**Hand-over after the visit: mobile dual-arm picking robot**

The customer is an integrator who will fit the machine to one warehouse that ships shoes and small household goods. Pickers there walk most of the shift, and the site can't fill the posts. The integrator wants a robot that drives to the shelf and picks with two arms. He adds his own software and, later, his own hands.

What it must do:
- Take shoe boxes of about 330 × 200 × 110 mm off the shelf, and loose items up to 75 mm across. Nothing weighs over 1 kg. A box must not hang from one face while it is carried.
- Serve shelf floors from 0.7 to 1.8 m above the ground. The shelf edge may be 0.5 m ahead of the robot's front edge, because of kick rails.
- Serve both sides of an aisle. The floor is coated, so wheels must not scrub round on the spot. Changing sides may take 6 s.
- Drive at 0.9 m/s or more among people. Protective functions are to be PL d, with gaps to ISO 13857 and ISO 13854.
- Run four hours between charges from 48 V, the voltage of the site's chargers, at a mean draw of about 900 W.

Limits:
- The base, over everything that sticks out, is at most 1.3 × 1.3 m. The goods lift takes 650 kg.
- The air is dry, with a lot of paper dust.
- The integrator's hands bolt to ISO 9409-1-31.5-4-M5. He wants spare air and signal lines near each wrist.

Numbers and money: twelve a year. He expects to pay about €160,000 each. Tooling has to pay for itself within the first two years, so 24 machines carry all of it. He services the machines himself, with ordinary tools.

The designer's answer:

**What the shelves ask of the arms**

A box must not hang from one face, so one hand draws it out by suction and the other carries it on a tray. The tray lies 98 mm above its hand's axis, so that wrist must work from 0.60 to 1.70 m.

I take arms of 400 + 400 mm, with the shoulder joint 100 mm ahead of the base axis and the bases 540 mm apart. On a fixed stand at mid height, 0.55 m of rise or drop leaves √(0.80² − 0.55²) = 0.58 m forward. With the arm turned in to the middle, the tray then ends 0.45 m ahead of the bumper, which is too short. Longer arms would cure that, but the shoulder drive is already the tightest.

So each arm gets a lift of 575 mm, which puts its shoulder at 969 to 1,544 mm. The worst case is now the lowest shelf, where the tray reaches 0.59 m ahead.

**Lifting without pushing a flat scissor**

Scissors keep a deck level and fold low, but they are poor jacks. A lift moves about 77 kg (lift 45, arm 29, tool 2, goods 1), or 755 N. Folded, each of the five stages rises 45 mm over a span of 377 mm. A screw pushing the scissor's foot would need 755 × 5 × 377/45 = 32 kN.

Instead, a 20 × 10 ball screw in a column behind the decks lifts each one directly. A 750 W motor gives about 1,350 N. A size 20 rail guides the deck, and scissors on three sides steady it. The arm's foot stands on a 15 mm steel carrier, and the 12 mm aluminium deck lies round it. Decks and carriers pass the cabinet at 25 mm, the finger gap of ISO 13854.

**Turning without scrubbing**

Turning the cart on its wheels would mark the floor, so the upper body turns on a toothed slewing ring. About 290 kg on a 1.07 m square is 55 kg m². The drive's 270 N m reaches 45°/s in 0.2 s, and half a turn takes 4.2 s.

A cable loop would flex 12 mm battery leads at every turn. It also needs a radius near 90 mm beside a battery whose case starts 110 mm from the axis. A bought slip ring takes all the leads across. Its inverter rings are rated 150 A, and the inverter draws 5,000 W/(48 V × 0.9) = 116 A.

A guard ring ends 6 mm under the table, with the nearest moving part 27 mm behind its outer face. ISO 13857 asks for 10 mm.

**Keeping the wheels on the floor**

Four castors carry the cart, and two driven 200 mm wheels sit on its middle line. Fixed rigidly, those wheels would lift in a hollow. Each therefore swings on a plate under a spring: 585 N × 350/200 = 1,020 N at the wheel. In a 10 mm hollow about 660 N remains. Braking at the rated 32 N m needs 320/0.6 = 533 N.

The castors touch the floor at least 340 mm from the centre, and the shoulder joints stand about over that line. Both arms stretched out therefore tip the robot with about 170 N m. Cart, table and cabinet alone weigh 330 kg; less the two springs' push, (3,240 − 2,040) N × 0.34 m = 410 N m holds it.

**Joint by joint**

Every arm joint has a servo motor with a brake, a toothed belt and a strain-wave reducer with a crossed-roller bearing. Belts let the motors lie inside the links. Each input shaft runs in two ball bearings, so belt pull stays off the wave generator. At J2, J3 and J5 a second bearing on a side plate's spigot carries the link's other side.

| Axis | Needs | Has, rated |
|---|---|---|
| J1 | acceleration only | 87 N m |
| J2, level at full reach | about 85 N m, estimated | 87 N m |
| J3 | about 25 N m, estimated | 38 N m |
| J4, J5 | about 4.7 N m, estimated | 6 N m |
| J6, 1 kg at the tray's end | 9.8 × 0.14 = 1.4 N m | 3.5 N m |
| Fingers, friction 0.3 | 9.8/(2 × 0.3) = 16 N | 235 N |

The 36 mm cup only draws the box. At 30 kPa on leaky card its 32 mm mouth pulls 24 N.

**Twenty-four machines to pay for the tooling**

The links are hollow and full of seats. Milled from solid they would be mostly chips, and dies would never pay back over 48 arms. Nine link shapes are sand cast in A356, with draft, stock on the seats and, where they are hollow, open windows for the cores. Then they are milled.

Eleven covers and guards are nylon powder prints, which need no moulds. On the side and head covers the screw recesses run out through the rim, so no thin lip is printed. Plates, decks, scissor links and panels are laser cut; round parts are turned; the cart frame is welded from square tube. Motors, reducers, rails, slewing ring, gripper and safety units are bought.

**Nineteen lines through a turning joint**

The inner harness makes a bundle of about 17 mm. At J1 a sleeve of 26 mm bore keeps it off the fast hollow shaft, and it twists between two clamps. Hollow spigots carry it through J2 and J3, and a second sleeve through J4.

Tool lines run outside in a spiral wrap, so the integrator can change a hand without opening the arm. Four spare 4 mm air lines and a nine-pin socket end on each forearm.

A stop removes drive power and closes the brakes of arms, lifts and table. Pump and gripper keep their 24 V, so the box stays held.

**Putting it together, and reaching it later**

The cart is built first, then its top with the turntable drive and slip ring. Table, column and scissors go on as one unit, then carriers, decks and cabinet. Arms are built from the base outward and then bolted down; each hood follows its arm.

The battery slides out at the front, once its screws, the panel and the front scanner are out. Each arm motor unplugs separately and slides with its plate to tension the belt. A hatch and a lid open the cabinet.

**Check against the brief**

- Boxes and items of 1 kg: to be tested. The tray carries a box from below, but J2 has only about 2% in hand at full reach, and that on an estimate. Its load must be worked out from the weighed links and tool; if it comes to more than 87 N m, the tool must get lighter or the drive stronger.
- Items of 75 mm: met; the fingers open to 85 mm.
- Shelves from 0.7 to 1.8 m, edge 0.5 m ahead: the reach is met, with 0.59 m at the lowest shelf, as long as the bellows below take no more than 0.13 m of the lift's travel there. The shoulder then stands 0.50 m above the wrist, and √(0.80² − 0.50²) = 0.62 m forward just brings the tray 0.50 m ahead. Access is to be tested on site: the gripper's fingers stand 93 mm ahead of the tray and have to pass under the shelf.
- Both sides within 6 s, no scrubbing: met, 4.2 s.
- 0.9 m/s among people: the drive gives 1.0 m/s, but the target is missed until the scanners below are changed. Even then it holds only with the table facing ahead and the hands drawn in.
- 1.3 m square: met with the table square to the cart, 1.16 m over the bumper. While it turns, its corners sweep a circle of 1.51 m, which is over the limit. The integrator must say whether it holds then too; if so, table, decks, scissors and cabinet must shrink.
- 650 kg: met. The budget is 480 kg, but the pieces add up to about 550 kg, and the battery and corners below add some 12 kg, bellows not counted.
- Four hours: met with a new battery only. 3,840 Wh/900 W = 4.3 h, and a tenth of ageing uses that up. It must grow to 100 Ah: 4,800 Wh × 0.8/900 W = 4.3 h after a fifth of ageing, for about 10 kg more and a larger case. That leaves 7% in hand, so the mean draw must still be measured. The integrator must also be asked whether the site's 48 V chargers suit LiFePO4 cells and the 30 A fuse of the charge port.
- Tool flange and spare lines: met, with four M5 threads on a 31.5 mm circle, but the robot carries no compressor to feed the air lines.
- Service with ordinary tools: met in part. Covers, boards, motors and battery are held by screws, but the scissors' pins are pressed in. They must be screwed in and locked instead.
- PL d: missed as it stands. The corner scanners have 54 × 50 × 70 mm of room; units with that rating start near 80 × 80 × 95 mm. The corners must change, at 1 to 2 kg more.
- Gaps: met under the table and at the cabinet, missed at the scissors, at the column and between the decks. Lowered frames close to 45 − 28 = 17 mm, the two decks pass each other at 20 mm, the lifts' carriages stop 10 mm above the table, and the brackets that carry the ball nuts end 8 mm under the column's top shelf. Only the protective fields guard these places. Bellows must close off scissors, carriages and nut brackets and still clear the cabinet by 25 mm; decks and scissors must be narrowed until the two lifts, bellows included, pass at 25 mm, and shortened at the column, where as little as 1.3 mm is free. The travel this costs has to be worked out.
- Paper dust: to be tested. Covers close the belts, but the cabinet draws air through open slots. These need filter mats, and the cooling behind them a test.
- Price: not costed. Sand castings, prints and laser-cut sheet serve it. Parts and labour, with a twenty-fourth of the tooling, must be added up against €160,000 before release.

One more miss: the stops of J1 to J3 hold the motors' peak torque, but not a stretched arm at full speed. The controllers must brake first. After such a crash, stop and reducer are renewed. With people near, the stops must be made to hold that arm too; their size has to be worked out.

None of the changes above is drawn yet. Until all are made, battery, pins and filters included, the model below must not be released for building.

design.py (build123d, millimetres) builds the pieces and their assembly, and ends with product, the parts list, where each made piece names the folder of its shop programs. Its other words: bodies: what moves as one, the first standing still; joins: how the copies of a body hold; joints: a tree, each at 0 in the pose drawn; stops: copies that meet at the end of a range; loops: pins that close a linkage; couples: gears, screws, belts and cables; followers: pushed along until they touch; rolls: how it runs on the floor; springs: their two ends; cables: drawn only; order: each copy with the way it comes from, and how far; show: about six seconds of the product at work; along: threaded on before the wire is fixed; pushed: stays until it is moved on; yearly: how many are made in a year; spec: the ratings, loads, sizes and flows of such a product; drives: what moves each axis; tools: tool points with their payload; tolerances: datums, sizes and fits that matter, by piece. Part 1 of 7:

FILE: design.py
"""Mobile dual-arm order picker: cart, turntable, two scissor lifts, two six-axis arms and their tools."""
import functools
import math
from bisect import bisect
from collections import defaultdict, namedtuple
from contextlib import contextmanager
from itertools import accumulate

from build123d import *


# Screws of one kind and size whose heads look along "way" and bear at "level"; "grip" is what they clamp.
Bolts = namedtuple("Bolts", "kind d length way level points grip")
Motor = namedtuple("Motor", "watts frame length brake encoder pilot circle screw shaft reach")
Slider = namedtuple("Slider", "thick screw feet window")
Reducer = namedtuple("Reducer", "size ratio od flange spigot depth ring hub height taps bore seat collar")
Pulley = namedtuple("Pulley", "teeth pitch bore screw")
Fold = namedtuple("Fold", "axis start end thick radius line")
Unit = namedtuple("Unit", "long wide high at")
Stop = namedtuple("Stop", "radius face plate centre screws")
Connector = namedtuple("Connector", "shell pins at flange pitch rear")
CAP, BUTTON, PAN, SUNK, GRUB = "ISO4762", "ISO7380", "ISO7045", "ISO10642", "ISO4026"
PITCH = {2.5: 0.45, 3: 0.5, 4: 0.7, 5: 0.8, 6: 1, 8: 1.25, 10: 1.5, 12: 1.75, 16: 2}
CLEARANCE = {2.5: 2.9, 3: 3.4, 4: 4.5, 5: 5.5, 6: 6.6, 8: 9}
CAP_HEAD = {2.5: 4.5, 3: 5.5, 4: 7, 5: 8.5, 6: 10, 8: 13}
PAN_HEAD = {3: (5.6, 2.4), 4: (8, 3.1)}
CLINCH = {3: (4.2, 6.3, 1.5), 4: (5.4, 7.9, 2)}  # self-clinching nuts: hole, body, height
THIN_NUT = {6: (10, 3), 8: (13, 4), 10: (12, 3), 12: (18, 6), 22: (27, 5), 63: (75, 8)}  # across flats, height
PANEL_THREAD, PANEL_HOLE = 22, 22.3  # IEC 60947-5-1 D22
GLAND_THREAD = 63  # EN 62444
DRAFT, STOCK, CORE_PRINT = 1.2, 2, 40  # sand castings
FLAT, SLIP, TIGHT, LEAD_IN = 0.5, 0.02, 0.04, 0.5  # depth of shaft flats, slip and press fits, chamfers
EDGE_BREAK = 0.3  # on the cut edges of plates and panels that a hand meets
RIM_BREAK = 0.4  # round the faced sides of castings


class Bearing(namedtuple("Bearing", "number bore od width")):
    """Only one of its rings is pressed, so that it keeps its play."""

    @property
    def seat(self):
        """A bore in which the outer ring slides, H7."""
        return round(self.od + SLIP, 2)

    @property
    def tight_seat(self):
        """A bore that holds the outer ring, M7."""
        return round(self.od - 0.01, 2)

    @property
    def journal(self):
        """A shaft that holds the inner ring, k5."""
        return self.bore + 0.005

    @property
    def shoulder(self):
        """The largest collar that bears on the inner ring alone."""
        return (self.bore + 0.3 * (self.od - self.bore)) // 0.5 * 0.5


def polar(radius, angle, centre=(0, 0)):
    return centre[0] + radius * math.cos(math.radians(angle)), centre[1] + radius * math.sin(math.radians(angle))


def ring_of(diameter, count, start=0, centre=(0, 0)):
    return [polar(diameter / 2, start + 360 * k / count, centre) for k in range(count)]


def grid(us, vs):
    return [(u, v) for u in us for v in vs]


# ---- Arm. Each link has its own frame: z along the link, y along the pitch axes, toward the belt side.
J2_AT, UPPER_ARM, FOREARM, WRIST = (100, 320), 400, 400, 65
POSE = {"left": (-31, 30.5, 129.5, 0, -70, 0), "right": (-3, 57, 91, 0, -58, 0)}  # from upright and straight
# The bare arm's ranges. The controllers keep it off deck and hood (J2 to 125) and off its tools (J5 from -67 to 113 on the right, -95 to 123 on the left,
# narrowing to -61 to 71 and -95 to 103 as J6 rolls).
# An outer wrap slides through its guide on the forearm, and has 360 spare in its wrist loop: J4 takes 62 of it, J5 120, and J6, kept to 180 each way with a tool on, 107.
LIMITS = [(-170, 170), (-65, 160), (-135, 141), (-200, 200), (-135, 135), (-360, 360)]
RATINGS = [(87, 204, 275), (87, 204, 275), (38, 107, 289), (6, 18, 555), (6, 12, 555), (3.5, 8, 720)]  # N m, peak, deg/s

# Servo motors with the usual 40, 60 and 80 mm flanges, ordered with tapped flange holes and shafts cut to length.
M750 = Motor(750, 80, 95, 32, 20, 70, 90, 5, 19, 35)
M400 = Motor(400, 60, 68, 28, 20, 50, 70, 4, 14, 19)
M400_J1 = M400._replace(brake=0, reach=38)  # its brake sits on the motor plate
M150 = Motor(150, 40, 62, 18, 12, 30, 46, 3, 8, 13)
M50 = M150._replace(watts=50, length=42)
SLIDERS = {60: Slider(4, 4, [(-12, 39), (8, -39), (41, 0)], (68, 66)), 40: Slider(3, 3, [(-8, 29), (-8, -29), (30, 0)], (47, 45))}
BELT_TRAVEL, PULLEY_GAP, J1_BRAKE, BRAKE_GAP = 3, 1, (54, 20), 0.5
BRAKE_DISC, BRAKE_HUB = (40, 8, 11), 22  # across, from, to
B6807, B6902, B6900 = Bearing(6807, 35, 47, 7), Bearing(6902, 15, 28, 7), Bearing(6900, 10, 22, 6)
B698, B626, B686, B685 = Bearing(698, 8, 19, 6), Bearing(626, 6, 19, 6), Bearing(686, 6, 13, 5), Bearing(685, 5, 11, 5)
B6808, B6805, B6804, B6002 = Bearing(6808, 40, 52, 7), Bearing(6805, 25, 37, 7), Bearing(6804, 20, 32, 7), Bearing(6002, 15, 32, 9)
SPRING, LEDGE, CAP_RIM, RETAINER = 0.5, 2, 4, 3  # heights of a fitted wave washer, a seat's shoulder, a grease cap's rim, a bearing retainer
# ring: circle, count, thread and length of its screws; taps: circle, count and thread in the hub; collar: across, long, set screw
REDUCERS = [Reducer(25, 100, 110, 12, 84, 14, (98, 16, 4, 20), 82, 18, (58, 6, 6), 42, 37, (50, 8, (5, 6))),
            Reducer(25, 100, 110, 12, 86, 16, (101, 12, 4, 20), 86, 21, (77, 16, 4), 40, 17, (30, 8, (5, 6))),
            Reducer(20, 100, 90, 10, 70, 12, (83, 12, 3, 16), 70, 17, (62, 16, 3), 32, 12, (24, 6, (4, 5))),
            Reducer(17, 50, 80, 8, 60, 10, (72, 8, 3, 16), 60, 13, (48, 6, 4), 31, 27, (37, 7, (4, 5))),
            Reducer(14, 50, 54, 5, 43, 8, (49, 8, 2.5, 10), 43, 11, (34, 6, 3), 16, 10, None),
            Reducer(11, 50, 50, 5, 36, 8, (44, 6, 2.5, 16), 37, 11, (13, 4, 3), 0, 6, None)]
PULLEYS = [(Pulley(32, 5, 14, (5, 10)), Pulley(32, 5, 34, (5, 6))), (Pulley(32, 5, 14, (5, 10)),) * 2, (Pulley(36, 3, 8, (4, 8)),) * 2,
           (Pulley(36, 3, 8, (4, 8)), Pulley(36, 3, 25, (3, 3))), (Pulley(20, 3, 8, (3, 4)),) * 2,
           (Pulley(20, 3, 8, (3, 4)), Pulley(20, 3, 6, (3, 4)))]  # on the motor, on the input shaft
HTD = {5: dict(wide=14, rim=1.8, belt=10, back=1.6, groove=3.2, deep=2.2, line=0.57),
       3: dict(wide=9.4, rim=1.6, belt=6, back=1.2, groove=2.1, deep=1.3, line=0.38)}  # HTD 5M and 3M
BELT_SPAN, J2_BELT_ANGLE = [125, 125, 147, 54, 150, 102], 31
MITRE_MODULE, MITRE_TEETH, MITRE_BACK, MITRE_SCREW = 0.8, 20, 15, 12.3
DOWEL, DOWEL_PLAY = (4, 12), 0.3  # the dowels guide a side plate on, and its bearing centres it
SLEEVES = {"J1": (27.5, 26, 79), "J4": (20, 19, 149)}  # seat, bore, length: they keep the harness off the fast hollow shafts
MOUTH, BUSH_GRIP = 3, 5  # radius over which the harness leaves a sleeve, and how far a bush is pushed on
HARNESS_SADDLE, HARNESS_EYE = (-14.5, 10, 24), (-42, 13)  # at J4: x, radius and width of its saddle, x and bore of the eye that holds it
STOP_WIDE, STOP_THICK, STOP_LUG, STOP_PAD, OVERRUN = 26, 6, 16, 8, 2  # the buffers of J2 and J3 are met two degrees past the range
STOP_HORN, STOP_GIVE, STOP_SCREW_OUT = 10, 2, 5  # a steel horn beside each pad takes the lug once the pad has given a quarter

BASE_D, BASE_TOP, FOOT, FOOT_TOP, WALL = 184, 178, 200, 27, 7
BOX_END, BOX_HALF, BOX_FLOOR, BOX_TOP, BOX_RIDGE = -184, 78, 16, 169, 60
J1_SHELF, J1_BEARING, RING_TOP, SHOULDER_FLOOR, J1_FLANGE_D, STOP_RADIUS = 110, 148, 192, 204, 148, 83
J1_SHELF_THICK, BELT_ROOM = 10, (BOX_HALF - WALL, 56)  # half widths over the shelf and under the roof: the core follows the bevel
J1_PAD = (-163, -76, 48)  # from, to, half width: it is cast with stock and faced for the motor plate
LUG_FACE, LUG_HOLES = 95, [(-42, 8), (0, 6), (42, 8)]
FOOT_BOLTS = Bolts(CAP, 8, 40, "+z", FOOT_TOP - 1, grid((-85, 85), (-85, 85)), FOOT_TOP - 1)
BOTTOM_SCREWS = Bolts(BUTTON, 4, 8, "-z", BOX_FLOOR - 1.5, grid((-174, -112), (-68, 68)), 1.5)
# The harness twists between two clamps: one on an upright tongue of the bottom cover, from which it hangs in a U, and one on the J1 flange
HARNESS_CLAMP, HARNESS_LOW, HARNESS_BEND = (17, 16), 12, 32  # the clamp's eye and its height; level and radius of the U
TONGUE_X, TONGUE_WIDE, TONGUE_CLAMP_AT, FLANGE_CLAMP_AT = -76, 24, (30, 56), (27, -30)  # its face, its width, y and z on it; radius and angle on the flange
TONGUE_STUD = Bolts(GRUB, 4, 4, "+x", TONGUE_X, [TONGUE_CLAMP_AT], 0)  # the clamp's own stud
BOTTOM_MIDDLE, TONGUE_MIDDLE = BOX_FLOOR - BOTTOM_SCREWS.grip / 2, TONGUE_X - BOTTOM_SCREWS.grip / 2
TONGUE = Fold("y", TONGUE_CLAMP_AT[0] - TONGUE_WIDE / 2, TONGUE_CLAMP_AT[0] + TONGUE_WIDE / 2, BOTTOM_SCREWS.grip, 2,
              [(BOX_END + 2, BOTTOM_MIDDLE), (TONGUE_MIDDLE, BOTTOM_MIDDLE), (TONGUE_MIDDLE, TONGUE_CLAMP_AT[1] + 10)])
CONNECTOR_SCREWS = Bolts(BUTTON, 4, 8, "-x", BOX_END - 2, grid((-58, 58), (34, 98)), 2)
# MIL-DTL-38999 series III. The two shells differ, so that neither plug goes onto the other's socket
SOCKETS = {"Power connector": Connector(19, 32, (-26, 76), 36.5, 29.4, 28), "Signal connector": Connector(17, 55, (26, 76), 33.3, 27, 25)}
AIR_INLETS, AIR_UNION = grid((-27, -9, 9, 27), (47,)), (10, 14)  # bulkhead unions M10 x 1, and their thread's length
SOCKET_SCREWS = Bolts(PAN, 3, 8, "-x", BOX_END - 5, [(c.at[0] + s * c.pitch / 2, c.at[1] + s * c.pitch / 2) for c in SOCKETS.values() for s in (-1, 1)], 3)
RING_SCREWS = Bolts(CAP, 4, 16, "+z", RING_TOP - 5, ring_of(132, 4, 45), 9)
BASE_STOP, SHOULDER_STOP, STOP_SLEEVE = (10, 20), (10, 40), (16, 7)  # two hardened pins, one in a buffer, meet just past each end of the J1 range
SHOULDER_STOP_AT, STOP_OVERSIZE = RING_TOP + 0.5, 0.025  # the pins are a press fit in H7, so that no knock frees them
LINK_DOWEL, FOOT_DOWELS, SEAM_DOWEL = (6, 12), grid((0,), (-90, 90)), (46, 0)
J1_HUB = Bolts(CAP, 6, 16, "+z", SHOULDER_FLOOR, ring_of(*REDUCERS[0].taps[:2]), 8)
SHOULDER_BOLTS = Bolts(CAP, 6, 16, "+z", SHOULDER_FLOOR + 8, [(-52, -20), (-52, 20), (-32, -39), (-32, 39), (26, -40), (26, 40)], 8)

CHEEK = [(*J2_AT, 60), (-2, 358, -45), (-9, 257, 52), (5, 275, 69), (106, 213, -45)]
CHEEK_IN, CHEEK_OUT, SHOULDER_HALF, SHOULDER_WIDE, PLATE = 58, 76, 58, 101, 8
SHOULDER_SIDE = [(-92, SHOULDER_FLOOR - STOCK - 1), (70, SHOULDER_FLOOR - STOCK - 1), (66, 226, 20), (44, 272, 20), (-10, 299, 20), (-32, 301, 30), (-92, 270, 6)]
SADDLE = [(-97, SHOULDER_FLOOR + 1), (30, SHOULDER_FLOOR + 1), (30, 283), (-9, 303, 24), (-33, 305, 34), (-97, 272, 8)]
J2_HUB = Bolts(CAP, 4, 30, "+y", CHEEK_OUT, ring_of(*REDUCERS[1].taps[:2], centre=J2_AT), 16)
J2_MOTOR = polar(-BELT_SPAN[1], J2_BELT_ANGLE, J2_AT)
SHOULDER_PLATE_BOLTS = Bolts(CAP, 4, 12, "-y", 3 - CHEEK_OUT, ring_of(80, 6, 0, CHEEK[2][:2]), PLATE - 3)
SHOULDER_DOWELS = ring_of(80, 2, 30, CHEEK[2][:2])
BASE_TOOLING, CHEEK_TOOLING = ring_of(122, 4), [polar(51, a, J2_AT) for a in (-100, 20, 110)]  # holes by which the castings are bolted down for milling
SHOULDER_COVER_SCREWS = Bolts(PAN, 4, 25, "+y", SHOULDER_WIDE - 7, [polar(53, 133, J2_AT), polar(53, -50, J2_AT), (-45, 284), (20, 215)], 18)
SADDLE_SCREWS = Bolts(PAN, 4, 8, "+y", SHOULDER_HALF + 3, [(-72, 255), (-72, 222)], 3)
BOARD, BOARD_HOLES, BOARD_LIFT = (50, 30), [(-21, 0), (21, 0)], 3
HEADERS, CELL_HEADERS = [(0, 11), (0, -11)], [(-11, 0), (11, 0)]
BATTERY_BOARD, BATTERY_BOARD_AT, CONTROL_BOARDS_AT = (50, 16), (-16, 230), [(54, 291), (0, 335)]
CELL, CELL_AT, CELL_LIFT = (14.5, 50), (-9, 248), 11  # size AA
CELL_SCREWS = Bolts(SUNK, 3, 8, "-y", -CHEEK_OUT - 2, grid((CELL_AT[0] - 8, CELL_AT[0] + 8), CELL_AT[1:]), 2)

ROOT_RADIUS, ROOT_LEFT, ROOT_RIGHT, ROOT_TOP, TUBE_TOP, SPIGOT = 62, 56, -60, 62, 208, (64, 3)
UPPER_TUBE = [(57, 57, -60, 56, 6), (72, 57, -60, 56, 5), (95, 55, -56, 53, 2.8), (122, 52, -51, 49, 2.2), (150, 51, -50, 50, 2.1),
              (178, 53, -57, 57, 2.6), (198, 55, -66, 66, 4.5), (213, 55, -68, 68, 6)]  # z, half depth, right, left, fullness
SPIGOT_PLAY = 0.08
TUBE_FACET = [(66.5, TUBE_TOP), (57, 178)]  # y and z: a flat on each side runs out from the fork in an arch
TUBE_BOLTS = Bolts(CAP, 6, 25, "+z", ROOT_TOP + 12, grid((-35, 35), (-47, 44)), 12)
FORK_BOLTS = Bolts(CAP, 6, 25, "+z", TUBE_TOP + 11, grid((-37, 37), (-39, 39)), 11)
FORK_LEDGE, FORK_LEDGE_WIDE, FORK_LEDGE_WALL = 269, 15, 5  # cast flats in the crotch, on which the drill starts the key's way to those bolts
FORK_RADIUS, PRONG_IN, PRONG_OUT, FORK_WIDE = 55, 55, 68, 90
FORK_ROOT, CROTCH_HALF, CROTCH_WALL = 284, 34, 7  # the crotch lies so deep that the elbow swings past the outer wrap in it
PRONG = [(0, UPPER_ARM, FORK_RADIUS), (2 - FORK_RADIUS, TUBE_TOP + 2.5, 2), (FORK_RADIUS - 2, TUBE_TOP + 2.5, 2)]
ARM_COVER = [(0, UPPER_ARM, 54), (-28, 242, 26), (0, 322, 110), (28, 242, 26)]
J3_HUB = Bolts(CAP, 3, 20, "+y", PRONG_OUT, ring_of(*REDUCERS[2].taps[:2], centre=(0, UPPER_ARM)), 11)
FORK_PLATE_BOLTS = Bolts(CAP, 4, 12, "-y", 3 - PRONG_OUT, [(-30, 228), (30, 228), (-26, 278), (26, 278), (0, 278)], PLATE - 3)
FORK_DOWELS, FORK_EYES = [(-44, 246), (44, 246)], [(-47, 217), (47, 217)]
ARM_COVER_SCREWS = Bolts(PAN, 4, 20, "+y", FORK_WIDE - 7, grid((-48, 48), (283, UPPER_ARM + 2)), 15)

ELBOW_HALF, ELBOW_TOP, ELBOW_UNDER, ELBOW_FRONT, ELBOW_BACK = 53, -79, 84, 62, -45
ELBOW_SIDE = [(-62, ELBOW_FRONT + STOCK), (ELBOW_TOP, 42, 10), (ELBOW_TOP, ELBOW_BACK - STOCK), (ELBOW_UNDER, ELBOW_BACK - STOCK), (ELBOW_UNDER, 36, 10), (50, ELBOW_FRONT + STOCK)]
ELBOW_END = [(-90, -20), (-56, -ELBOW_HALF, 20), (64, -ELBOW_HALF, 14), (92, -30), (92, 30), (64, ELBOW_HALF, 14), (-56, ELBOW_HALF, 20), (-90, 20)]
HEAD_SIDE = [(ELBOW_TOP, 0), (ELBOW_TOP, -50, 8), (-46, -75, 20), (30, -81, 20), (60, -72, 12), (ELBOW_UNDER - 1, -55, 10), (ELBOW_UNDER - 1, 0)]
HEAD_SCREWS = Bolts(PAN, 4, 20, "-z", ELBOW_BACK - 13, grid((-46, 56), (-46, 46)), 13)
HEAD_HUMP, UNDER_COVER = 46, (27, 30, 2)  # where the head cover steps out over the J4 motor; half width, front end and thickness of the cover under the elbow
UNDER_SCREWS = Bolts(PAN, 3, 8, "+x", ELBOW_UNDER + UNDER_COVER[2], grid((-16, 16), (ELBOW_BACK + 7, UNDER_COVER[1] - 7)), UNDER_COVER[2])
ELBOW_EYES, LAMP_AT, ELBOW_CLAMPS, J4_BEARING = [(-47, 45), (-27, 53)], (-12, -12), [(24, -4), (24, 22)], 37
EYE_SCREW = Bolts(BUTTON, 6, 8, "+y", ELBOW_HALF - 2, ELBOW_EYES[1:], 0)
ELBOW_FEED = 32  # width of the rib through which the J4 boss is fed as it freezes
ELBOW_RELIEF = 30  # it takes away the feather edge where the J3 bore runs out under the head cover
CABLE_GUARD_SCREWS = Bolts(PAN, 3, 8, "-z", ELBOW_BACK - 3, grid((-14,), (-24, 24)), 3)

FORE_START, FORE_TUBE_END, FORE_HEAD, FORE_HALF, FORE_ROOT, TIP_RADIUS = 64, 200, 212, 49, 333, 32
FORE_IN, FORE_OUT, FORE_PLATE, FORE_WIDE, FORE_WALL = 30.5, 44, 10, 60, 4
FORE_TUBE = [(62, 46, -46, 46, 2), (86, 46, -46, 46, 2), (102, 42, -42, 42, 2), (128, 40, -39, 39, 2), (158, 43, -41, 41, 2.2), (186, 51, -46, 46, 3.4), (202, 51, -46, 46, 4.5)]
FORE_FACETS = [(s * x, s * y) for s in (1, -1) for x, y in ((60, -22), (60, 22), (33, FORE_OUT + 0.5), (-33, FORE_OUT + 0.5))]  # the spacer's flats run out on the tube in arches
FORE_SIDE = [(0, FOREARM, TIP_RADIUS), (-125, 388, -90), (20 - FORE_HALF, 322, 20), (5 - FORE_HALF, FORE_HEAD + 5.5, 5),
             (FORE_HALF - 5, FORE_HEAD + 5.5, 5), (FORE_HALF - 20, 322, 20), (125, 388, -90)]
J4_HUB = Bolts(CAP, 4, 16, "+z", 83, ring_of(*REDUCERS[3].taps[:2]), 8)
FORE_BOLTS = Bolts(CAP, 5, 30, "+z", FORE_HEAD + 8, grid((-34, 34), (-24, 24)), 20)
J5_HUB = Bolts(CAP, 3, 20, "+y", FORE_OUT, ring_of(*REDUCERS[4].taps[:2], centre=(0, FOREARM)), 12)
FORE_PLATE_BOLTS = Bolts(CAP, 3, 12, "-y", 4 - FORE_OUT, grid((-44.5, 44.5), (228, 306)), FORE_PLATE - 4)
FORE_DOWELS = [(-44.5, 266), (44.5, 266)]
SPACER_DOWEL, SPACER_DOWELS = (4, 24), grid((-42, 42), (0,))
FORE_COVER_SCREWS = Bolts(PAN, 3, 16, "+y", FORE_WIDE - 5, [(0, 217), (-44, 323), (44, 323), (-28, 390), (0, 427)], 11)
PORT_HOOD = [(-FORE_HALF, 214), (-FORE_HALF, 256), (-77, 256, 3), (-75, 228, 16)]
PORT_SCREWS = Bolts(PAN, 3, 8, "-x", -FORE_HALF - 3, [(-22, 236), (22, 236)], 3)
MANIFOLD, AIR_THREAD, BARB_DROP, PORT_WAY = (10, 40), (5, 4), 5, (32, (0, 237))  # side, length; thread, its length
MANIFOLD_TOP = PORT_HOOD[1][1] - 2
AIR_PORTS, FORE_CLAMP = grid((-FORE_HALF - MANIFOLD[0] / 2,), [8.5 * (k - 1.5) for k in range(4)]), (24, 318)
USER_SOCKET, USER_SHELL = (-67.5, 0), (10.7, 19.3)  # D-sub shell E, IEC 60807-3
USER_SCREWS = grid(USER_SOCKET[:1], (-12.5, 12.5))

WRIST_RADIUS, WRIST_RIGHT, NOSE_D, J6_FACE, J6_BEARINGS, CROSS_BEARING = 29, 32, 56, 42, 19, 16
J6_HUB = Bolts(CAP, 3, 8, "+z", WRIST - 9, ring_of(*REDUCERS[5].taps[:2]), 3)
J6_PILOT, J6_DOWEL, J6_DOWEL_AT = (8, 3), (3, 8), (-14, 0)
FLANGE_CIRCLE, FLANGE_PILOT, FLANGE_PIN, FLANGE_REGISTER = 31.5, 20, 5, (40, 6)  # ISO 9409-1-31.5-4-M5

# ---- Tools, in the flange's frame: z forward, -x up.
ADAPTER_END, BRACKET, BARREL_END, VACUUM_END, TOOL_D, CUP_END = 82, 3, 99, 146, 52, 276
ADAPTER_BOLTS = Bolts(CAP, 5, 16, "+z", WRIST + 10, ring_of(FLANGE_CIRCLE, 4, 45), 10)
SUCTION_BOLTS = Bolts(CAP, 4, 30, "+z", ADAPTER_END + 23, ring_of(40, 4), 23)
COUPLING_BOLTS = SUCTION_BOLTS._replace(length=16, level=ADAPTER_END + 9, grip=9)
TOOL_PILOT, BODY_PILOT, PILOT_LONG, TOOL_PIN_AT = 18, 24, 4, (20, 9)  # pilots centre barrel, bracket and vacuum body, and a pin clocks them
LIMITER = (4.5, 6.5, 6, (8, 1))  # bore, across, long, head: the screws clamp these sleeves, not the acetal
VACUUM_PORT, CUP_START = 122, 186
SENSOR_BRACKET = Fold("y", -60, 60, BRACKET, 4, [(26, ADAPTER_END + BRACKET / 2), (-95.5, ADAPTER_END + BRACKET / 2), (-95.5, 232)])
LEFT_CAMERAS, SWITCH_AT, SWITCH_PORT = grid((-45, 45), (211,)), (-72, 40), (10, 23)
LEFT_CAMERA_SCREWS = Bolts(BUTTON, 3, 8, "-x", -97, grid((-45, 0, 45), (204, 218)), BRACKET)
SWITCH_SCREW = Bolts(BUTTON, 3, 8, "-z", ADAPTER_END, [SWITCH_AT], BRACKET)
USB_HUB, USB_HUB_AT = (26, 14, 30), {"left": (-72, -42), "right": (8, -47)}
USB_HUB_SCREWS = {side: SWITCH_SCREW._replace(points=grid((x - 8, x + 8), (y,))) for side, (x, y) in USB_HUB_AT.items()}
CUP_NECK, CUP_BARB = (16, 4), (20, 10)  # across, end
BOX_ROLL = 3
PAYLOAD = 1  # kg of goods; the cup draws a box off the shelf onto the tray, which carries it from then on
SHOE_BOX, BOX_UNDER = (328, 190, 110), 46
PALM_START, INNER_PIVOT, OUTER_PIVOT, FINGER_LINK, FINGER_GAP, FINGER_TIP = 100, (13, 161), (31, 155), (37, 43), 85, 249
GRIP_SHUT = 46.2  # degrees of the knuckles, at which the pads meet
PALM_BOLTS = Bolts(CAP, 4, 25, "+z", PALM_START + 16, ring_of(66, 4, 45), 16)
TOOL_BRACKET = Fold("y", -105, 105, BRACKET, 4, [(-50, ADAPTER_END + BRACKET / 2), (59.5, ADAPTER_END + BRACKET / 2), (59.5, 174)])
RIGHT_CAMERAS, PAD_AT, PLUG_AT = grid((-90, 90), (160,)), (45, 140), (8, 45)
RIGHT_CAMERA_SCREWS = Bolts(BUTTON, 3, 8, "+x", 61, grid((-90, 0, 90), (153, 167)), BRACKET)
TRAY_LEVEL, TRAY_START, TRAY_END, TRAY_HALF, TRAY_TOP, RIB_Y = -60, 28, 156, 150, -98, 20
TRAY = Fold("y", -141, 141, 1, 10, [(TRAY_LEVEL - 3, TRAY_START + 6), (TRAY_TOP + 0.5, TRAY_START + 6), (TRAY_TOP + 0.5, TRAY_END - 12), (TRAY_LEVEL - 3, TRAY_END - 12)])
RIB_SCREWS = Bolts(CAP, 3, 12, "-z", ADAPTER_END, grid((-44,), (-RIB_Y, RIB_Y)), BRACKET)
TRAY_SCREWS = Bolts(SUNK, 3, 8, "-x", TRAY_LEVEL - 3, grid((-RIB_Y, RIB_Y), (92, 142)), 3)

# ---- Cart, turntable, column and cabinet, in the product's frame: the front is -x.
CART_HALF, CART_CORNER, FLOOR, CART_TOP, TOP_PLATE, TUBE, TUBE_WALL, SKIN = 530, 48, (30, 35), 322, 10, 40, 4, 1.5
SILL, SEAM, BEAM_Y, POST_X, BEAM_HALF, BEAM_WALL = 930, 270, 235, (-300, -80, 80, 300), 480, 5  # frame
BUMPER_RAIL, BUMPER_DEEP, BUMPER_Z = (20, 2, 960), 30, (24, 55)  # the rail's side, wall and length
BUMPER_SCREWS = Bolts(CAP, 5, 8, "+x", CART_HALF - SKIN + BUMPER_RAIL[1], grid((-400, -135, 135, 400), (FLOOR[1] + BUMPER_RAIL[0] / 2,)), BUMPER_RAIL[1])
SKIN_FOOT, STRAP_Z, STRAP_HALF = BUMPER_Z[1] + 1, 286, 16
SKIN_LINE = [(CART_HALF - SKIN / 2, SKIN_FOOT), (CART_HALF - SKIN / 2, CART_TOP - 16), (CART_HALF - 17.5, CART_TOP + SKIN / 2), (CART_HALF - 44, CART_TOP + SKIN / 2)]
END_PANEL = (CART_HALF - CART_CORNER - SEAM) / 2
MIDDLE_SKIN, END_SKIN = (Fold("y", 1 - half, half - 1, SKIN, 2, SKIN_LINE) for half in (SEAM, END_PANEL))
CORNER_REACH = (2 * CART_HALF - CART_CORNER) / math.sqrt(2)
CORNER_SKIN = Fold("y", -32, 32, SKIN, 2, [(-SKIN / 2, FLOOR[1] + 1), (-SKIN / 2, CART_TOP - TOP_PLATE - SKIN / 2), (-60, CART_TOP - TOP_PLATE - SKIN / 2)])
CORNER_SCREWS = Bolts(BUTTON, 3, 16, "+z", CART_TOP, [(-50, 0), (-36, 0)], TOP_PLATE)
SAFETY_SCANNER_Z = 225
SAFETY_SCANNER_SCREWS = Bolts(BUTTON, 3, 8, "-x", -SKIN, grid((-18, 18), (SAFETY_SCANNER_Z,)), SKIN)
SERVICE_UNITS = {"Key switch": (-150, 200), "Charging socket": (150, 200)}  # in the rear panel
TOP_SCREWS = Bolts(SUNK, 5, 16, "+z", CART_TOP, grid((-440, -150, 150, 440), (-BEAM_Y, BEAM_Y)), TOP_PLATE)
SCANNER_HEAD, SCANNER_FOOT = CART_TOP - 25, CART_TOP - 70  # it lies in its notch, flush with the cart's top, so that the table's edge passes nothing
SCANNER_SCREWS = Bolts(CAP, 4, 12, "-z", CART_TOP - TOP_PLATE - 3, grid((490,), (-16, 16)), 3)
WHEEL_D, WHEEL_WIDE, TRACK, WHEEL_PLATE, AXLE_D = 200, 50, 850, (385, 395), 25
KEY_WIDE, KEY_TOP, KEYWAY_TOP, AXLE_SHOULDER = 8, 15.5, 15.8, 12  # DIN 6885 key 8 x 7
WHEEL_HUB, AXLE_WASHER = 36, 3
AXLE_SCREW = Bolts(CAP, 8, 25, "+z", WHEEL_HUB + AXLE_WASHER, [(0, 0)], AXLE_WASHER)
GEAR_MOTOR_BOLTS = Bolts(SUNK, 6, 20, "+z", 10, ring_of(100, 4, 45), 10)
# Each wheel plate swings on a pin, and a spring presses its wheel down with 1020 N and 36 N/mm, over 10 mm each way
PIVOT, PIVOT_BLOCK, PIVOT_COLLAR, PIVOT_SHANK, SWING = (200, -30), (60, 70), (40, 12), 20, 3  # from the axle; side, length; across, long
BUSH_BORE, BUSH_D, BUSH_LONG, BUSH_FLANGE, PIVOT_PLAY = 25, 28, 21.5, (35, 1.5), 0.2  # ISO 3547-1
BLOCK_FACE = -PIVOT_COLLAR[1] - PIVOT_PLAY / 2 - BUSH_FLANGE[1]
PIVOT_END = BLOCK_FACE - PIVOT_BLOCK[1] - BUSH_FLANGE[1] - PIVOT_PLAY / 2
PIVOT_SCREW = AXLE_SCREW._replace(way="-z", level=PIVOT_END - AXLE_WASHER)
PIVOT_BOLTS = Bolts(BUTTON, 8, 16, "-y", FLOOR[0] - WHEEL_D / 2, grid((PIVOT[0] - 21, PIVOT[0] + 21), (-74, -24)), FLOOR[1] - FLOOR[0])
WHEEL_SPRING = {"wire": 6, "outer": 56, "active_coils": 9, "free_length": 155, "fitted_length": 105}  # 11.7 N/mm
SPRING_AT, SPRING_SEAT, SEAT_WIDE, SPRING_GUIDE, SPRING_STEM, SPRING_CAP = (-150, 40), (-13, -3), 60, 40, 20, 8
SEAT_TRAVEL = round((PIVOT[0] - SPRING_AT[0] + SPRING_GUIDE / 2) * math.tan(math.radians(SWING)), 1)  # to the post's foot and to the cap's guide
POST_TOP, SPRING_TOP = SPRING_SEAT[1] + SEAT_TRAVEL, SPRING_SEAT[1] + WHEEL_SPRING["fitted_length"]
POST_SCREW, SPRING_ROD = PIVOT_BOLTS._replace(points=[SPRING_AT]), (8, 160, 14)  # thread, length, depth in the post: its nut draws the cap down
CASTORS, CASTOR_D, CASTOR_HIGH, TRAIL = grid((-380, 380), (-370, 370)), 100, 130, 30
CASTOR_BRIDGE = Fold("x", -50, 50, 5, 6, [(-98, FLOOR[1]), (-98, CASTOR_HIGH + 2.5), (98, CASTOR_HIGH + 2.5), (98, FLOOR[1])])
CASTOR_BOLTS = Bolts(CAP, 6, 12, "+z", CASTOR_HIGH + 5, grid((-36, 36), (-36, 36)), 5)
SLEW_MODULE, SLEW_TEETH, PINION_TEETH, PINION_Z, SLEW_BACKLASH = 4, 100, 20, (338, 358), 0.06
PINION_X = SLEW_MODULE * (SLEW_TEETH + PINION_TEETH) / 2
GUARD_SCREWS = Bolts(BUTTON, 4, 12, "+z", CART_TOP + 4, grid((PINION_X,), (-58, 58)), 4)
GUARD_RING_D, GUARD_ANGLE = 910, (40, 20, 2)  # the angle's height, foot and wall
GUARD_RING_SCREWS = Bolts(BUTTON, 4, 8, "+z", CART_TOP + GUARD_ANGLE[2], ring_of(885, 8, 22.5), GUARD_ANGLE[2])
TOP_WINDOWS = [[(*polar(420, side + a), 15) for a in range(-50, 51, 25)] for side in (90, 270)]  # they lighten the top plate beyond its beams, inside the guard ring
TABLE_TOP, TABLE = 380, 12
FLOOR_EARTH, TABLE_EARTH = Bolts(CAP, 5, 8, "+z", FLOOR[1] + 1, [(110, 0)], 1), Bolts(CAP, 5, 8, "+z", TABLE_TOP + 1, [(200, -30)], 1)
TABLE_WAY, BUMPER_WAY, DECK_WAY = (88, 0), (477, 0), (165, 100)  # cable ways
SLEW_INNER_BOLTS = Bolts(CAP, 8, 40, "+z", CART_TOP + 29, ring_of(310, 8, 22.5), 29)
SLEW_OUTER_BOLTS = Bolts(SUNK, 8, 25, "+z", TABLE_TOP, ring_of(368, 8), TABLE)
LONG_DOWEL, SLEW_DOWELS = (8, 50), ring_of(310, 2, 90)  # the ring is set to its backlash within the bolts' play, and then pinned
# A slip ring hangs in the top plate, on the table's axis. A pin in the table turns its rotor by a fork, so that no run-out reaches its bearings
SLIP_RING, SLIP_FLANGE, SLIP_HEAD, SLIP_PIN_AT = (135, 220), (175, 8), (110, CART_TOP + 23), (-100, 0)  # across, long; across, thick; across, top
SLIP_RING_BOLTS = Bolts(CAP, 5, 16, "+z", CART_TOP + SLIP_FLANGE[1], ring_of(155, 4, 45), SLIP_FLANGE[1])
# A striker under the table swings a dog over to a buffer: so the table is stopped 3 degrees past its half turn each way
STRIKER_AT, STRIKER_D, DOG_AT, DOG_LONG, DOG_WIDE, DOG_THICK, DOG_SWING = (330, 0), 30, (-410, 0), 83, 24, 20, 31
DOG_PIN, DOG_SHANK, DOG_BUFFER, DOG_BUFFER_REACH = 20, 18, 30, 70
DOG_BUFFERS = [polar((DOG_WIDE + DOG_BUFFER) / 2, s * (DOG_SWING + 90), polar(DOG_BUFFER_REACH, s * DOG_SWING, DOG_AT)) for s in (-1, 1)]
STRIKER_SCREW = Bolts(CAP, 8, 25, "+z", TABLE_TOP + 2, [STRIKER_AT], 2.5)
HOME_SWITCH, HOME_PITCH, HOME_GAP, STRIKER_FOOT = (12, 35), 1, 2, CART_TOP + 8  # M12 x 1, IEC 60947-5-2

COLUMN_X, COLUMN_HALF, COLUMN_TOP, COLUMN_PLATE = (-60, 60), 116, 1282, 12
SHELVES, SCREW_AT, SCREW_D, SCREW_LEAD = (531, 600, COLUMN_TOP - COLUMN_PLATE), (18, 49), 20, 10
COLUMN_BOLTS = Bolts(CAP, 6, 25, "-z", TABLE_TOP - TABLE, grid((-48, 0, 48), (6 - COLUMN_HALF, COLUMN_HALF - 6)), TABLE)
SHELF_BOLTS = Bolts(CAP, 5, 16, "+y", COLUMN_HALF - 6, grid((-51, 48), [z + COLUMN_PLATE / 2 for z in SHELVES]), 6)
SUPPORT_SPIGOT, SUPPORT_FLANGE, LOCK_NUT, SCREW_END = (40, 17), (63, 52, 15), (22, 8), 12  # support unit FK15
SUPPORT_AT = SHELVES[1] + COLUMN_PLATE
SUPPORT_BOLTS = Bolts(CAP, 5, 20, "+z", SUPPORT_AT + 9, ring_of(50, 4, 45, SCREW_AT), 9)
LIFT_SWITCHES, SWITCH_HOLDER = grid((-30, 30), (660,)), 8  # the nut brackets pass their faces sideways
HOLDER_SCREWS = Bolts(CAP, 4, 20, "+x", COLUMN_X[1] + SKIN + SWITCH_HOLDER, grid((-24, 24), (SHELVES[1] + COLUMN_PLATE / 2,)), SKIN + SWITCH_HOLDER)
BACK_COVER_HALF = 76  # the nut brackets pass beside it
BACK_COVER_SCREWS = Bolts(BUTTON, 4, 8, "+x", COLUMN_X[1] + SKIN, grid((0,), [z + COLUMN_PLATE / 2 for z in SHELVES[::2]]), SKIN)
COLUMN_COVER = Fold("y", -COLUMN_HALF, COLUMN_HALF, SKIN, 2, [(COLUMN_X[0] - SKIN / 2, TABLE_TOP + 2), (COLUMN_X[0] - SKIN / 2, COLUMN_TOP + SKIN / 2), (COLUMN_X[1], COLUMN_TOP + SKIN / 2)])
COLUMN_COVER_SCREWS = Bolts(BUTTON, 4, 8, "-x", COLUMN_X[0] - SKIN, grid((6 - COLUMN_HALF, COLUMN_HALF - 6), (480, 1075, 1245)), SKIN)
COLUMN_TOP_SCREWS = Bolts(BUTTON, 5, 8, "+z", COLUMN_TOP + SKIN, grid((-40, 40), (-75, 75)), SKIN)
RAIL_X, RAIL_TOP, RAIL_PITCH, RAIL_HOLES, BLOCK_HIGH = -28, COLUMN_TOP - 10, 60, 15, 30  # size 20 profile rail
RAIL_BOLTS = Bolts(CAP, 5, 20, "+y", COLUMN_HALF + 10, [(RAIL_X, RAIL_TOP - 10 - RAIL_PITCH * k) for k in range(RAIL_HOLES)], 10)
SHELF_DOWEL, SHELF_DOWELS = (4, 24), grid((RAIL_X + 7, 30), [z + COLUMN_PLATE / 2 for z in SHELVES])  # pinned once motors and screws run in line
LIFT_MOTOR_BOLTS = Bolts(CAP, 5, 20, "+z", SHELVES[0] + COLUMN_PLATE, ring_of(M750.circle, 4, 45, SCREW_AT), COLUMN_PLATE)

CABINET_FRONT, CABINET_TOP, SIDE_TOP, PANEL, LIP = 120, 960, 922, 2, 25
DECK_X, FINGER_ROOM = (-535, -65), 25  # decks and carriers pass the cabinet with room for a finger, ISO 13854
CABINET_SIDE, CABINET_WALL = (Fold("x", -half, half, PANEL, 2, [(-LIP, TABLE_TOP + 1), (-1, TABLE_TOP + 1), (-1, top - 1), (-LIP, top - 1)])
                              for half, top in (((CART_HALF - DECK_X[1] - FINGER_ROOM) / 2, SIDE_TOP), (CART_HALF - PANEL - 1, CABINET_TOP)))
CABINET_LID = Fold("x", CABINET_FRONT, CART_HALF, PANEL, 2, [(s * (CART_HALF + 1), z) for s in (-1, 1) for z in (CABINET_TOP + 1, SIDE_TOP - 24)[::s]])
CABINET_SIDES = [Pos(CART_HALF - CABINET_SIDE.end, s * CART_HALF) * Rot(0, 0, 90 - 90 * s) for s in (-1, 1)]
CABINET_WALLS = [Pos(CABINET_FRONT, 0) * Rot(0, 0, 90), Pos(CART_HALF, 0) * Rot(0, 0, -90)]
SIDE_FIXINGS, WALL_FIXINGS, GLANDS, GROMMET_AT, STOP_BUTTON = (-240, 0, 240), (-440, -150, 150, 440), grid((-300, 300), (760,)), (0, 440), (480, -450)
BACK_BUTTONS = {"Emergency stop button": (-390, 880), "Reset button": (-320, 880)}
HATCH, HATCH_AT = (360, 240), (285, 605)
HANDLE_SPAN, HANDLES = 120, grid((300,), (-300, 300))
HANDLE_SCREWS = Bolts(CAP, 4, 12, "-z", CABINET_TOP, [(x + s * HANDLE_SPAN / 2, y) for x, y in HANDLES for s in (-1, 1)], PANEL)
FAN, FAN_Z = 120, 885
FAN_SCREWS = Bolts(BUTTON, 4, 8, "+y", 0, grid((-52.5, 52.5), (FAN_Z - 52.5, FAN_Z + 52.5)), PANEL)

UNITS = {"Arm controller": Unit(320, 180, 380, grid((325,), (-400, 400))), "Inverter": Unit(300, 110, 380, [(335, -235)]),
         "Computer": Unit(280, 100, 300, [(345, 240)]), "Servo amplifier": Unit(150, 120, 180, [(410, -100)]),
         "Converter": Unit(150, 60, 120, [(410, 42)]), "Contactor": Unit(60, 45, 80, [(230, -140), (230, -80)]),
         "Vacuum pump": Unit(170, 100, 140, [(400, 130)]), "Safety controller": Unit(100, 70, 115, [(230, 135)]), "24 V fuse block": Unit(90, 45, 50, [(240, 60)]),
         "Brake relay": Unit(70, 35, 90, [(245, 8)])}
CART_UNITS = {"Wheel amplifier": Unit(120, 200, 90, [(390, 0)]), "48 V fuse block": Unit(90, 50, 50, [(150, -140)]),
              "Traction contactor": Unit(60, 45, 60, [(270, -140)]), "Safety module": Unit(100, 70, 115, [(400, -160)])}
BATTERY, VALVE = Unit(300, 380, 190, [(-260, 0)]), Unit(50, 40, 40, [(165, 56)])
BATTERY_FLOOR, BATTERY_RAIL = FLOOR[1] + TUBE, (-486, -90)  # level with the sill, so that it slides out at the front
BATTERY_VENT = (260, 260)  # the floor is open under it, between the rails
BATTERY_STOP, BATTERY_STOP_AT = (30, 25), (-365, 0)  # it catches the rear handle while the battery still lies on the rails

# ---- Lifts. A scissor's frame has x from the fixed pins toward the sliding ones, and z outward.
ARM_X, ARM_Y, DECK_HALF, DECK, CARRIER = -250, 270, 260, 12, 15
LINK, LINK_WIDE, LINK_THICK, LINK_GAP, STAGES, PIVOT_DROP, PIN_D, PIN_TIP, PIN_PLAY, PIN_SOCKET = 380, 32, 6, 0.3, 5, 22, 10, 8, 0.05, 3
RISE, RISE_LIMITS = {"left": 78, "right": 66}, (45, 160)  # of one stage
FIXED_X, FIXED_Y, BAR_HIGH, BAR_THICK, BAR_INSET = -116, -186, 28, 10, 2
BAR_SIDE, BAR_FRONT, BAR_REAR = DECK_HALF - BAR_INSET - BAR_THICK, DECK_X[0] + BAR_INSET + BAR_THICK, DECK_X[1] - BAR_INSET - BAR_THICK
GROOVE, GROOVE_DEEP, GUIDE_SLOT, GUIDE_ENDS, GUIDE_SCREWS, LUG_SCREWS = (342, 380), 5, (320, 382), (297, 407), (315, 399), (-12, 12)
CORNER_BOLTS = Bolts(BUTTON, 4, 20, "+z", BAR_THICK + SKIN, grid((FIXED_X - BAR_FRONT + BAR_THICK / 2,), (-8, 8)), BAR_THICK + SKIN)
BAR_END = FIXED_X - BAR_FRONT + BAR_THICK
CORNER_CAP = Fold("y", -BAR_HIGH / 2, BAR_HIGH / 2, SKIN, SKIN, [(BAR_END - 60, BAR_THICK + SKIN / 2), (BAR_END + SKIN / 2, BAR_THICK + SKIN / 2), (BAR_END + SKIN / 2, -50)])
CAP_SCREW_INSET = 40
CAP_SCREWS = [Bolts(BUTTON, 4, 8, "+z", BAR_THICK + SKIN, grid((BAR_END - CAP_SCREW_INSET,), (-8, 8)), SKIN),
              Bolts(BUTTON, 4, 8, "+x", BAR_END + SKIN, grid((-8, 8), (BAR_THICK - CAP_SCREW_INSET,)), SKIN)]
BAR_ENDS = [Location(), Pos(2 * FIXED_X - BAR_FRONT - BAR_REAR, 0) * Rot(0, 0, 180)]
DECK_SCREWS = Bolts(SUNK, 6, 25, "+z", DECK, [(112, -90), (112, 90), (-130, -100), (-130, 100)], DECK)
CARRIAGE_DROP, BLOCK_DROPS, BUFFER = 259, (60, 215), 10
BLOCK_BOLTS = Bolts(CAP, 5, 20, "+y", COLUMN_HALF + BLOCK_HIGH + CARRIER, grid((RAIL_X - 16, RAIL_X + 16), [k - z for z in BLOCK_DROPS for k in (-18, 18)]), CARRIER)
CARRIAGE_Y, CARRIER_REAR = COLUMN_HALF + BLOCK_HIGH + CARRIER / 2, CABINET_FRONT - FINGER_ROOM
CARRIER_BOLTS = Bolts(CAP, 8, 30, "+z", 0, grid((-46, -10), (CARRIAGE_Y,)) + grid((RAIL_X,), (195, 280)), CARRIER)
CARRIER_DOWEL, CARRIER_DOWELS = (8, 24), [(10, CARRIAGE_Y), (RAIL_X, 240)]
GUSSET_SCREWS = Bolts(SUNK, 8, 30, "-y", CARRIAGE_Y - CARRIER / 2, grid((RAIL_X,), (-115, -160)), CARRIER)
NUT_BRACKET, NUT_BRACKET_BACK, NUT_D, NUT_SEAT = 38, 56, 36, 36.1
NUT_BRACKET_BOLTS = [Bolts(CAP, 8, 70, "+z", NUT_BRACKET, grid((33, 82), (CARRIAGE_Y,)), NUT_BRACKET + CARRIER), Bolts(CAP, 8, 50, "+z", NUT_BRACKET, grid((33, 82), (187,)), NUT_BRACKET)]
NUT_BRACKET_DOWELS = grid((33, 82), (170,))  # pinned once the nut runs free
CARRIER_CLAMPS = grid((-140, -300), (ARM_Y + 100,))  # for the valve's lines
NUT_BOLTS = Bolts(CAP, 5, 20, "-z", -11, ring_of(47, 4, 45, SCREW_AT), 11)
HOOD_X, HOOD_Y, HOOD_HIGH, HOOD_NOSE, HOOD_RIDGE = (52, 243), (-5, 119), 124, 55, 153
HOOD_LINE = [(HOOD_X[0], DECK + HOOD_HIGH - SKIN / 2), (HOOD_RIDGE, DECK + HOOD_HIGH - SKIN / 2), (HOOD_X[1] - SKIN / 2, DECK + HOOD_NOSE), (HOOD_X[1] - SKIN / 2, DECK + 1)]
HOOD_SCREWS = Bolts(BUTTON, 4, 8, "+z", DECK + SKIN, [(78, HOOD_Y[1] + 9), (215, HOOD_Y[1] + 9), (215, HOOD_Y[0] - 9)], SKIN)


# ---- Sketches and features
PLANES = {"x": Plane.YZ, "y": Plane.XZ, "z": Plane.XY}


def spot(axis, level, point=(0, 0)):
    u, v = point
    return Vector({"x": (level, u, v), "y": (u, level, v), "z": (u, v, level)}[axis])


def toward(way):
    return spot(way[1], 1 if way[0] == "+" else -1)


def seat_at(way, level, point=(0, 0), turn=0):
    """A frame whose z looks along way, and whose x lies at the angle turn in the sketch."""
    return Location(Plane(spot(way[1], level, point), spot(way[1], 0, polar(1, turn)), toward(way)))


def opposite(bolts):
    """The same screws on the other side of y = 0."""
    if bolts.way[1] == "y":
        return bolts._replace(way="-y" if bolts.way == "+y" else "+y", level=-bolts.level)
    return bolts._replace(points=[(x, -y) for x, y in bolts.points])


def handed(bolts, hand):
    return bolts if hand > 0 else opposite(bolts)


def disc(d, centre=(0, 0)):
    return Face(Wire.make_circle(d / 2, Plane((*centre, 0))))


def poly(corners):
    """A polygon; a third number rounds that corner."""
    face = Face(Wire.make_polygon([c[:2] for c in corners]))
    for x, y, radius in (c for c in corners if len(c) > 2 and c[2]):
        face = face.fillet_2d(radius, [min(face.vertices(), key=lambda v: math.hypot(v.X - x, v.Y - y))])
    return face


def rect(u0, u1, v0, v1, radius=0):
    return poly([(u0, v0, radius), (u1, v0, radius), (u1, v1, radius), (u0, v1, radius)])


def square(wide, high, radius=0, centre=(0, 0)):
    return rect(centre[0] - wide / 2, centre[0] + wide / 2, centre[1] - high / 2, centre[1] + high / 2, radius)


def wrap(circles, inset=0):
    """The outline of a band laid anticlockwise round circles (u, v, radius); it passes inside those with a negative radius."""
    rounds, runs, edges = [((u, v), r - inset) for u, v, r in circles], [], []
    for (a, ra), (b, rb) in zip(rounds, rounds[1:] + rounds[:1]):
        angle = math.degrees(math.atan2(b[1] - a[1], b[0] - a[0]) - math.acos((ra - rb) / math.dist(a, b)))
        runs.append((angle, polar(ra, angle, a), polar(rb, angle, b)))
    for k, (centre, r) in enumerate(rounds):
        (before, _, start), (after, end, onward) = runs[k - 1], runs[k]
        sweep = (after - before) % 360 if r > 0 else -((before - after) % 360)
        edges += [Edge.make_three_point_arc(start, polar(r, before + sweep / 2, centre), end), Edge.make_line(end, onward)]
    return Face(Wire(edges))


def slot(a, b, wide):
    return wrap([(*a, wide / 2), (*b, wide / 2)])


def octagon(half, corner):
    return poly([(s * u, s * v) for s in (1, -1) for u, v in ((half, corner - half), (half, half - corner), (half - corner, half), (corner - half, half))])


def gear_outline(module, teeth, backlash, phase=0):
    """Involute teeth of 20 degrees, the first on +x."""
    pitch = module * teeth / 2
    base = pitch * math.cos(math.radians(20))
    roll = lambda r: math.tan(a := math.acos(min(1, base / r))) - a
    half = lambda r: math.degrees((math.pi * module / 2 - backlash) / (2 * pitch) + roll(pitch) - roll(r))
    flank = [(-1.25, 2), (-1.2, 1.2), (-1.1, 0.7), (-0.8, 0.1), (-0.6, 0), (-0.3, 0), (0, 0), (0.35, 0), (0.7, 0), (1, 0)]  # height in modules, degrees of root fillet
    flank = [(pitch + module * high, fill) for high, fill in (flank if teeth < 25 else grid((-1.25, -0.5, 0.2, 1), (0,)))]
    return poly([polar(r, phase + 360 * k / teeth + s * (half(r) + fill)) for k in range(teeth) for s in (-1, 1) for r, fill in flank[::-s]])


def laid(faces, axis, level, frame=Location()):
    return [frame * Pos(spot(axis, level)) * PLANES[axis].location * face for face in (faces if isinstance(faces, list) else [faces])]


def pad(faces, axis, start, end, mode=Mode.ADD, frame=Location()):
    """Extrudes sketches that are drawn across an axis from one level to another."""
    return extrude(laid(faces, axis, start, frame), end - start, dir=direction(frame, spot(axis, 1)), mode=mode)


def cut(faces, axis, start, end, frame=Location()):
    pad(faces, axis, start, end, Mode.SUBTRACT, frame)


def direction(frame, vector):
    return (frame * Pos(vector)).position - frame.position


def turned(profile, mode=Mode.ADD, frame=Location()):
    """Revolves a profile of (radius, z) about the frame's z."""
    return revolve(laid(poly(profile), "y", 0, frame), Axis(frame.position, direction(frame, Vector(0, 0, 1))), mode=mode)


def steps(start, *lands, bore=0, lead=LEAD_IN):
    """The profile of a shaft from z = start through lands (diameter, z of its end), chamfered at both ends."""
    outer, z = [], start
    for d, end in lands:
        outer, z = outer + [(d / 2, z), (d / 2, end)], end
    (r0, _), (r1, _), way = outer[0], outer[-1], math.copysign(lead, z - start)
    if lead:
        outer = [(r0 - lead, start), (r0, start + way), *outer[1:-1], (r1, z - way), (r1 - lead, z)]
    return [(bore / 2, start), *outer, (bore / 2, z)]


def bored(way, level, centre, *lands):
    """A stepped bore (diameter, depth) into the face that looks along way; each mouth has a lead-in, but for a narrow shoulder's."""
    profile, top = [(0, 3), (lands[0][0] / 2 + LEAD_IN, 3)], 0
    for d, depth in lands:
        mouth = [(d / 2, -top)] if top and profile[-1][0] - d / 2 < 3 else [(d / 2 + LEAD_IN, -top), (d / 2, -top - LEAD_IN)]
        profile, top = [*profile, *mouth, (d / 2, -depth)], depth
    turned([*profile, (0, -top)], Mode.SUBTRACT, seat_at(way, level, centre))


def holes(profile, way, level, points, frame=Location()):
    tool = Solid.revolve(laid(poly(profile), "y", 0)[0], 360, Axis.Z)
    add([frame * seat_at(way, level, point) * tool for point in points], mode=Mode.SUBTRACT)


def tapped(d, depth, way, level, points, frame=Location(), pitch=None):
    pitch = pitch or PITCH[d]
    holes(steps(0, (d, -depth), (round(d - pitch, 2), -depth - 2 * pitch), lead=0), way, level, points, frame)


def tap(b, frame=Location()):
    """The threads that a set of screws goes into."""
    tapped(b.d, math.ceil(b.length - b.grip + 1.5 * PITCH[b.d]), b.way, b.level - (b.grip if b.way[0] == "+" else -b.grip), b.points, frame)


def clinch_holes(b, sheet, frame=Location()):
    """The holes for the nuts that a set of screws goes into, in a sheet too thin to tap."""
    holes(steps(-b.grip, (CLINCH[b.d][0], -b.grip - sheet), lead=0), b.way, b.level, b.points, frame)


def counterbore(b):
    """The diameter of the plain bore that takes the heads of a set of screws."""
    return (PAN_HEAD[b.d][0] if b.kind == PAN else CAP_HEAD[b.d]) // 0.5 * 0.5 + 1


def clear(b, sink=0, frame=Location()):
    """The holes that a set of screws passes, countersunk or counterbored as its heads need."""
    r, head = CLEARANCE[b.d] / 2, counterbore(b)
    if b.kind == SUNK:
        top = [(0, 0), (1.12 * b.d, 0), (r, r - 1.12 * b.d)]
    else:
        top = [(0, sink), (head / 2, sink), (head / 2, 0), (r, 0)] if sink else [(0, 0), (r, 0)]
    holes([*top, (r, -b.grip), (0, -b.grip)], b.way, b.level, b.points, frame)


def zero_mark(way, level, point):
    """A dot on each side of a joint: the two stand in line at its zero"""
    holes(steps(1, (2, -1), lead=0), way, level, [point])


def seam_holes(dowel, level, points):
    """Holes for dowels that stand half in each of two pieces."""
    cut([disc(dowel[0], p) for p in points], "z", level - dowel[1] / 2 - 0.5, level + dowel[1] / 2 + 0.5)


def tapered(face, start, end, taper=DRAFT):
    """A sketch across y, drawn out from start to end with draft."""
    sketch = laid(face, "y", start)[0]
    return Solid.extrude_taper(sketch if sketch.normal_at().Y * (end - start) > 0 else -sketch, (0, end - start, 0), taper)


def drafted(face, right, left, mode=Mode.ADD):
    """A sketch on the parting plane y = 0, drawn out to both sides with draft."""
    add(tapered(face, 0, right).fuse(tapered(face, 0, left)), mode=mode)


def section(z, half, right, left, n):
    """A superellipse across a link at z, which leans in from the parting plane by the draft."""
    edges = []
    for high in (left, right):
        lean = math.tan(math.radians(1.5 * DRAFT)) * abs(high)
        turns = [k * math.pi / 400 for k in range(401)]
        rise = [abs(math.sin(t)) ** (2 / n) if 0 < k < 400 else 0 for k, t in enumerate(turns)]
        fine = [Vector((half - lean * r) * math.copysign(abs(math.cos(t)) ** (2 / n), math.cos(t)), high * r, z) for t, r in zip(turns, rise)]
        run = [0, *accumulate((b - a).length for a, b in zip(fine, fine[1:]))]
        spots = [(bisect(run, s := run[-1] * k / 16) - 1, s) for k in range(1, 16)]
        points = [fine[0], *(fine[i] + (fine[i + 1] - fine[i]) * ((s - run[i]) / (run[i + 1] - run[i])) for i, s in spots), fine[-1]]
        ways = [Vector(-lean, way * high, 0).normalized() * (run[-1] / 16) for way in (1, -1)]
        edges.append(Edge.make_spline(points, ways, parameters=list(range(17)), scale=False))
    return Face(Wire(edges))
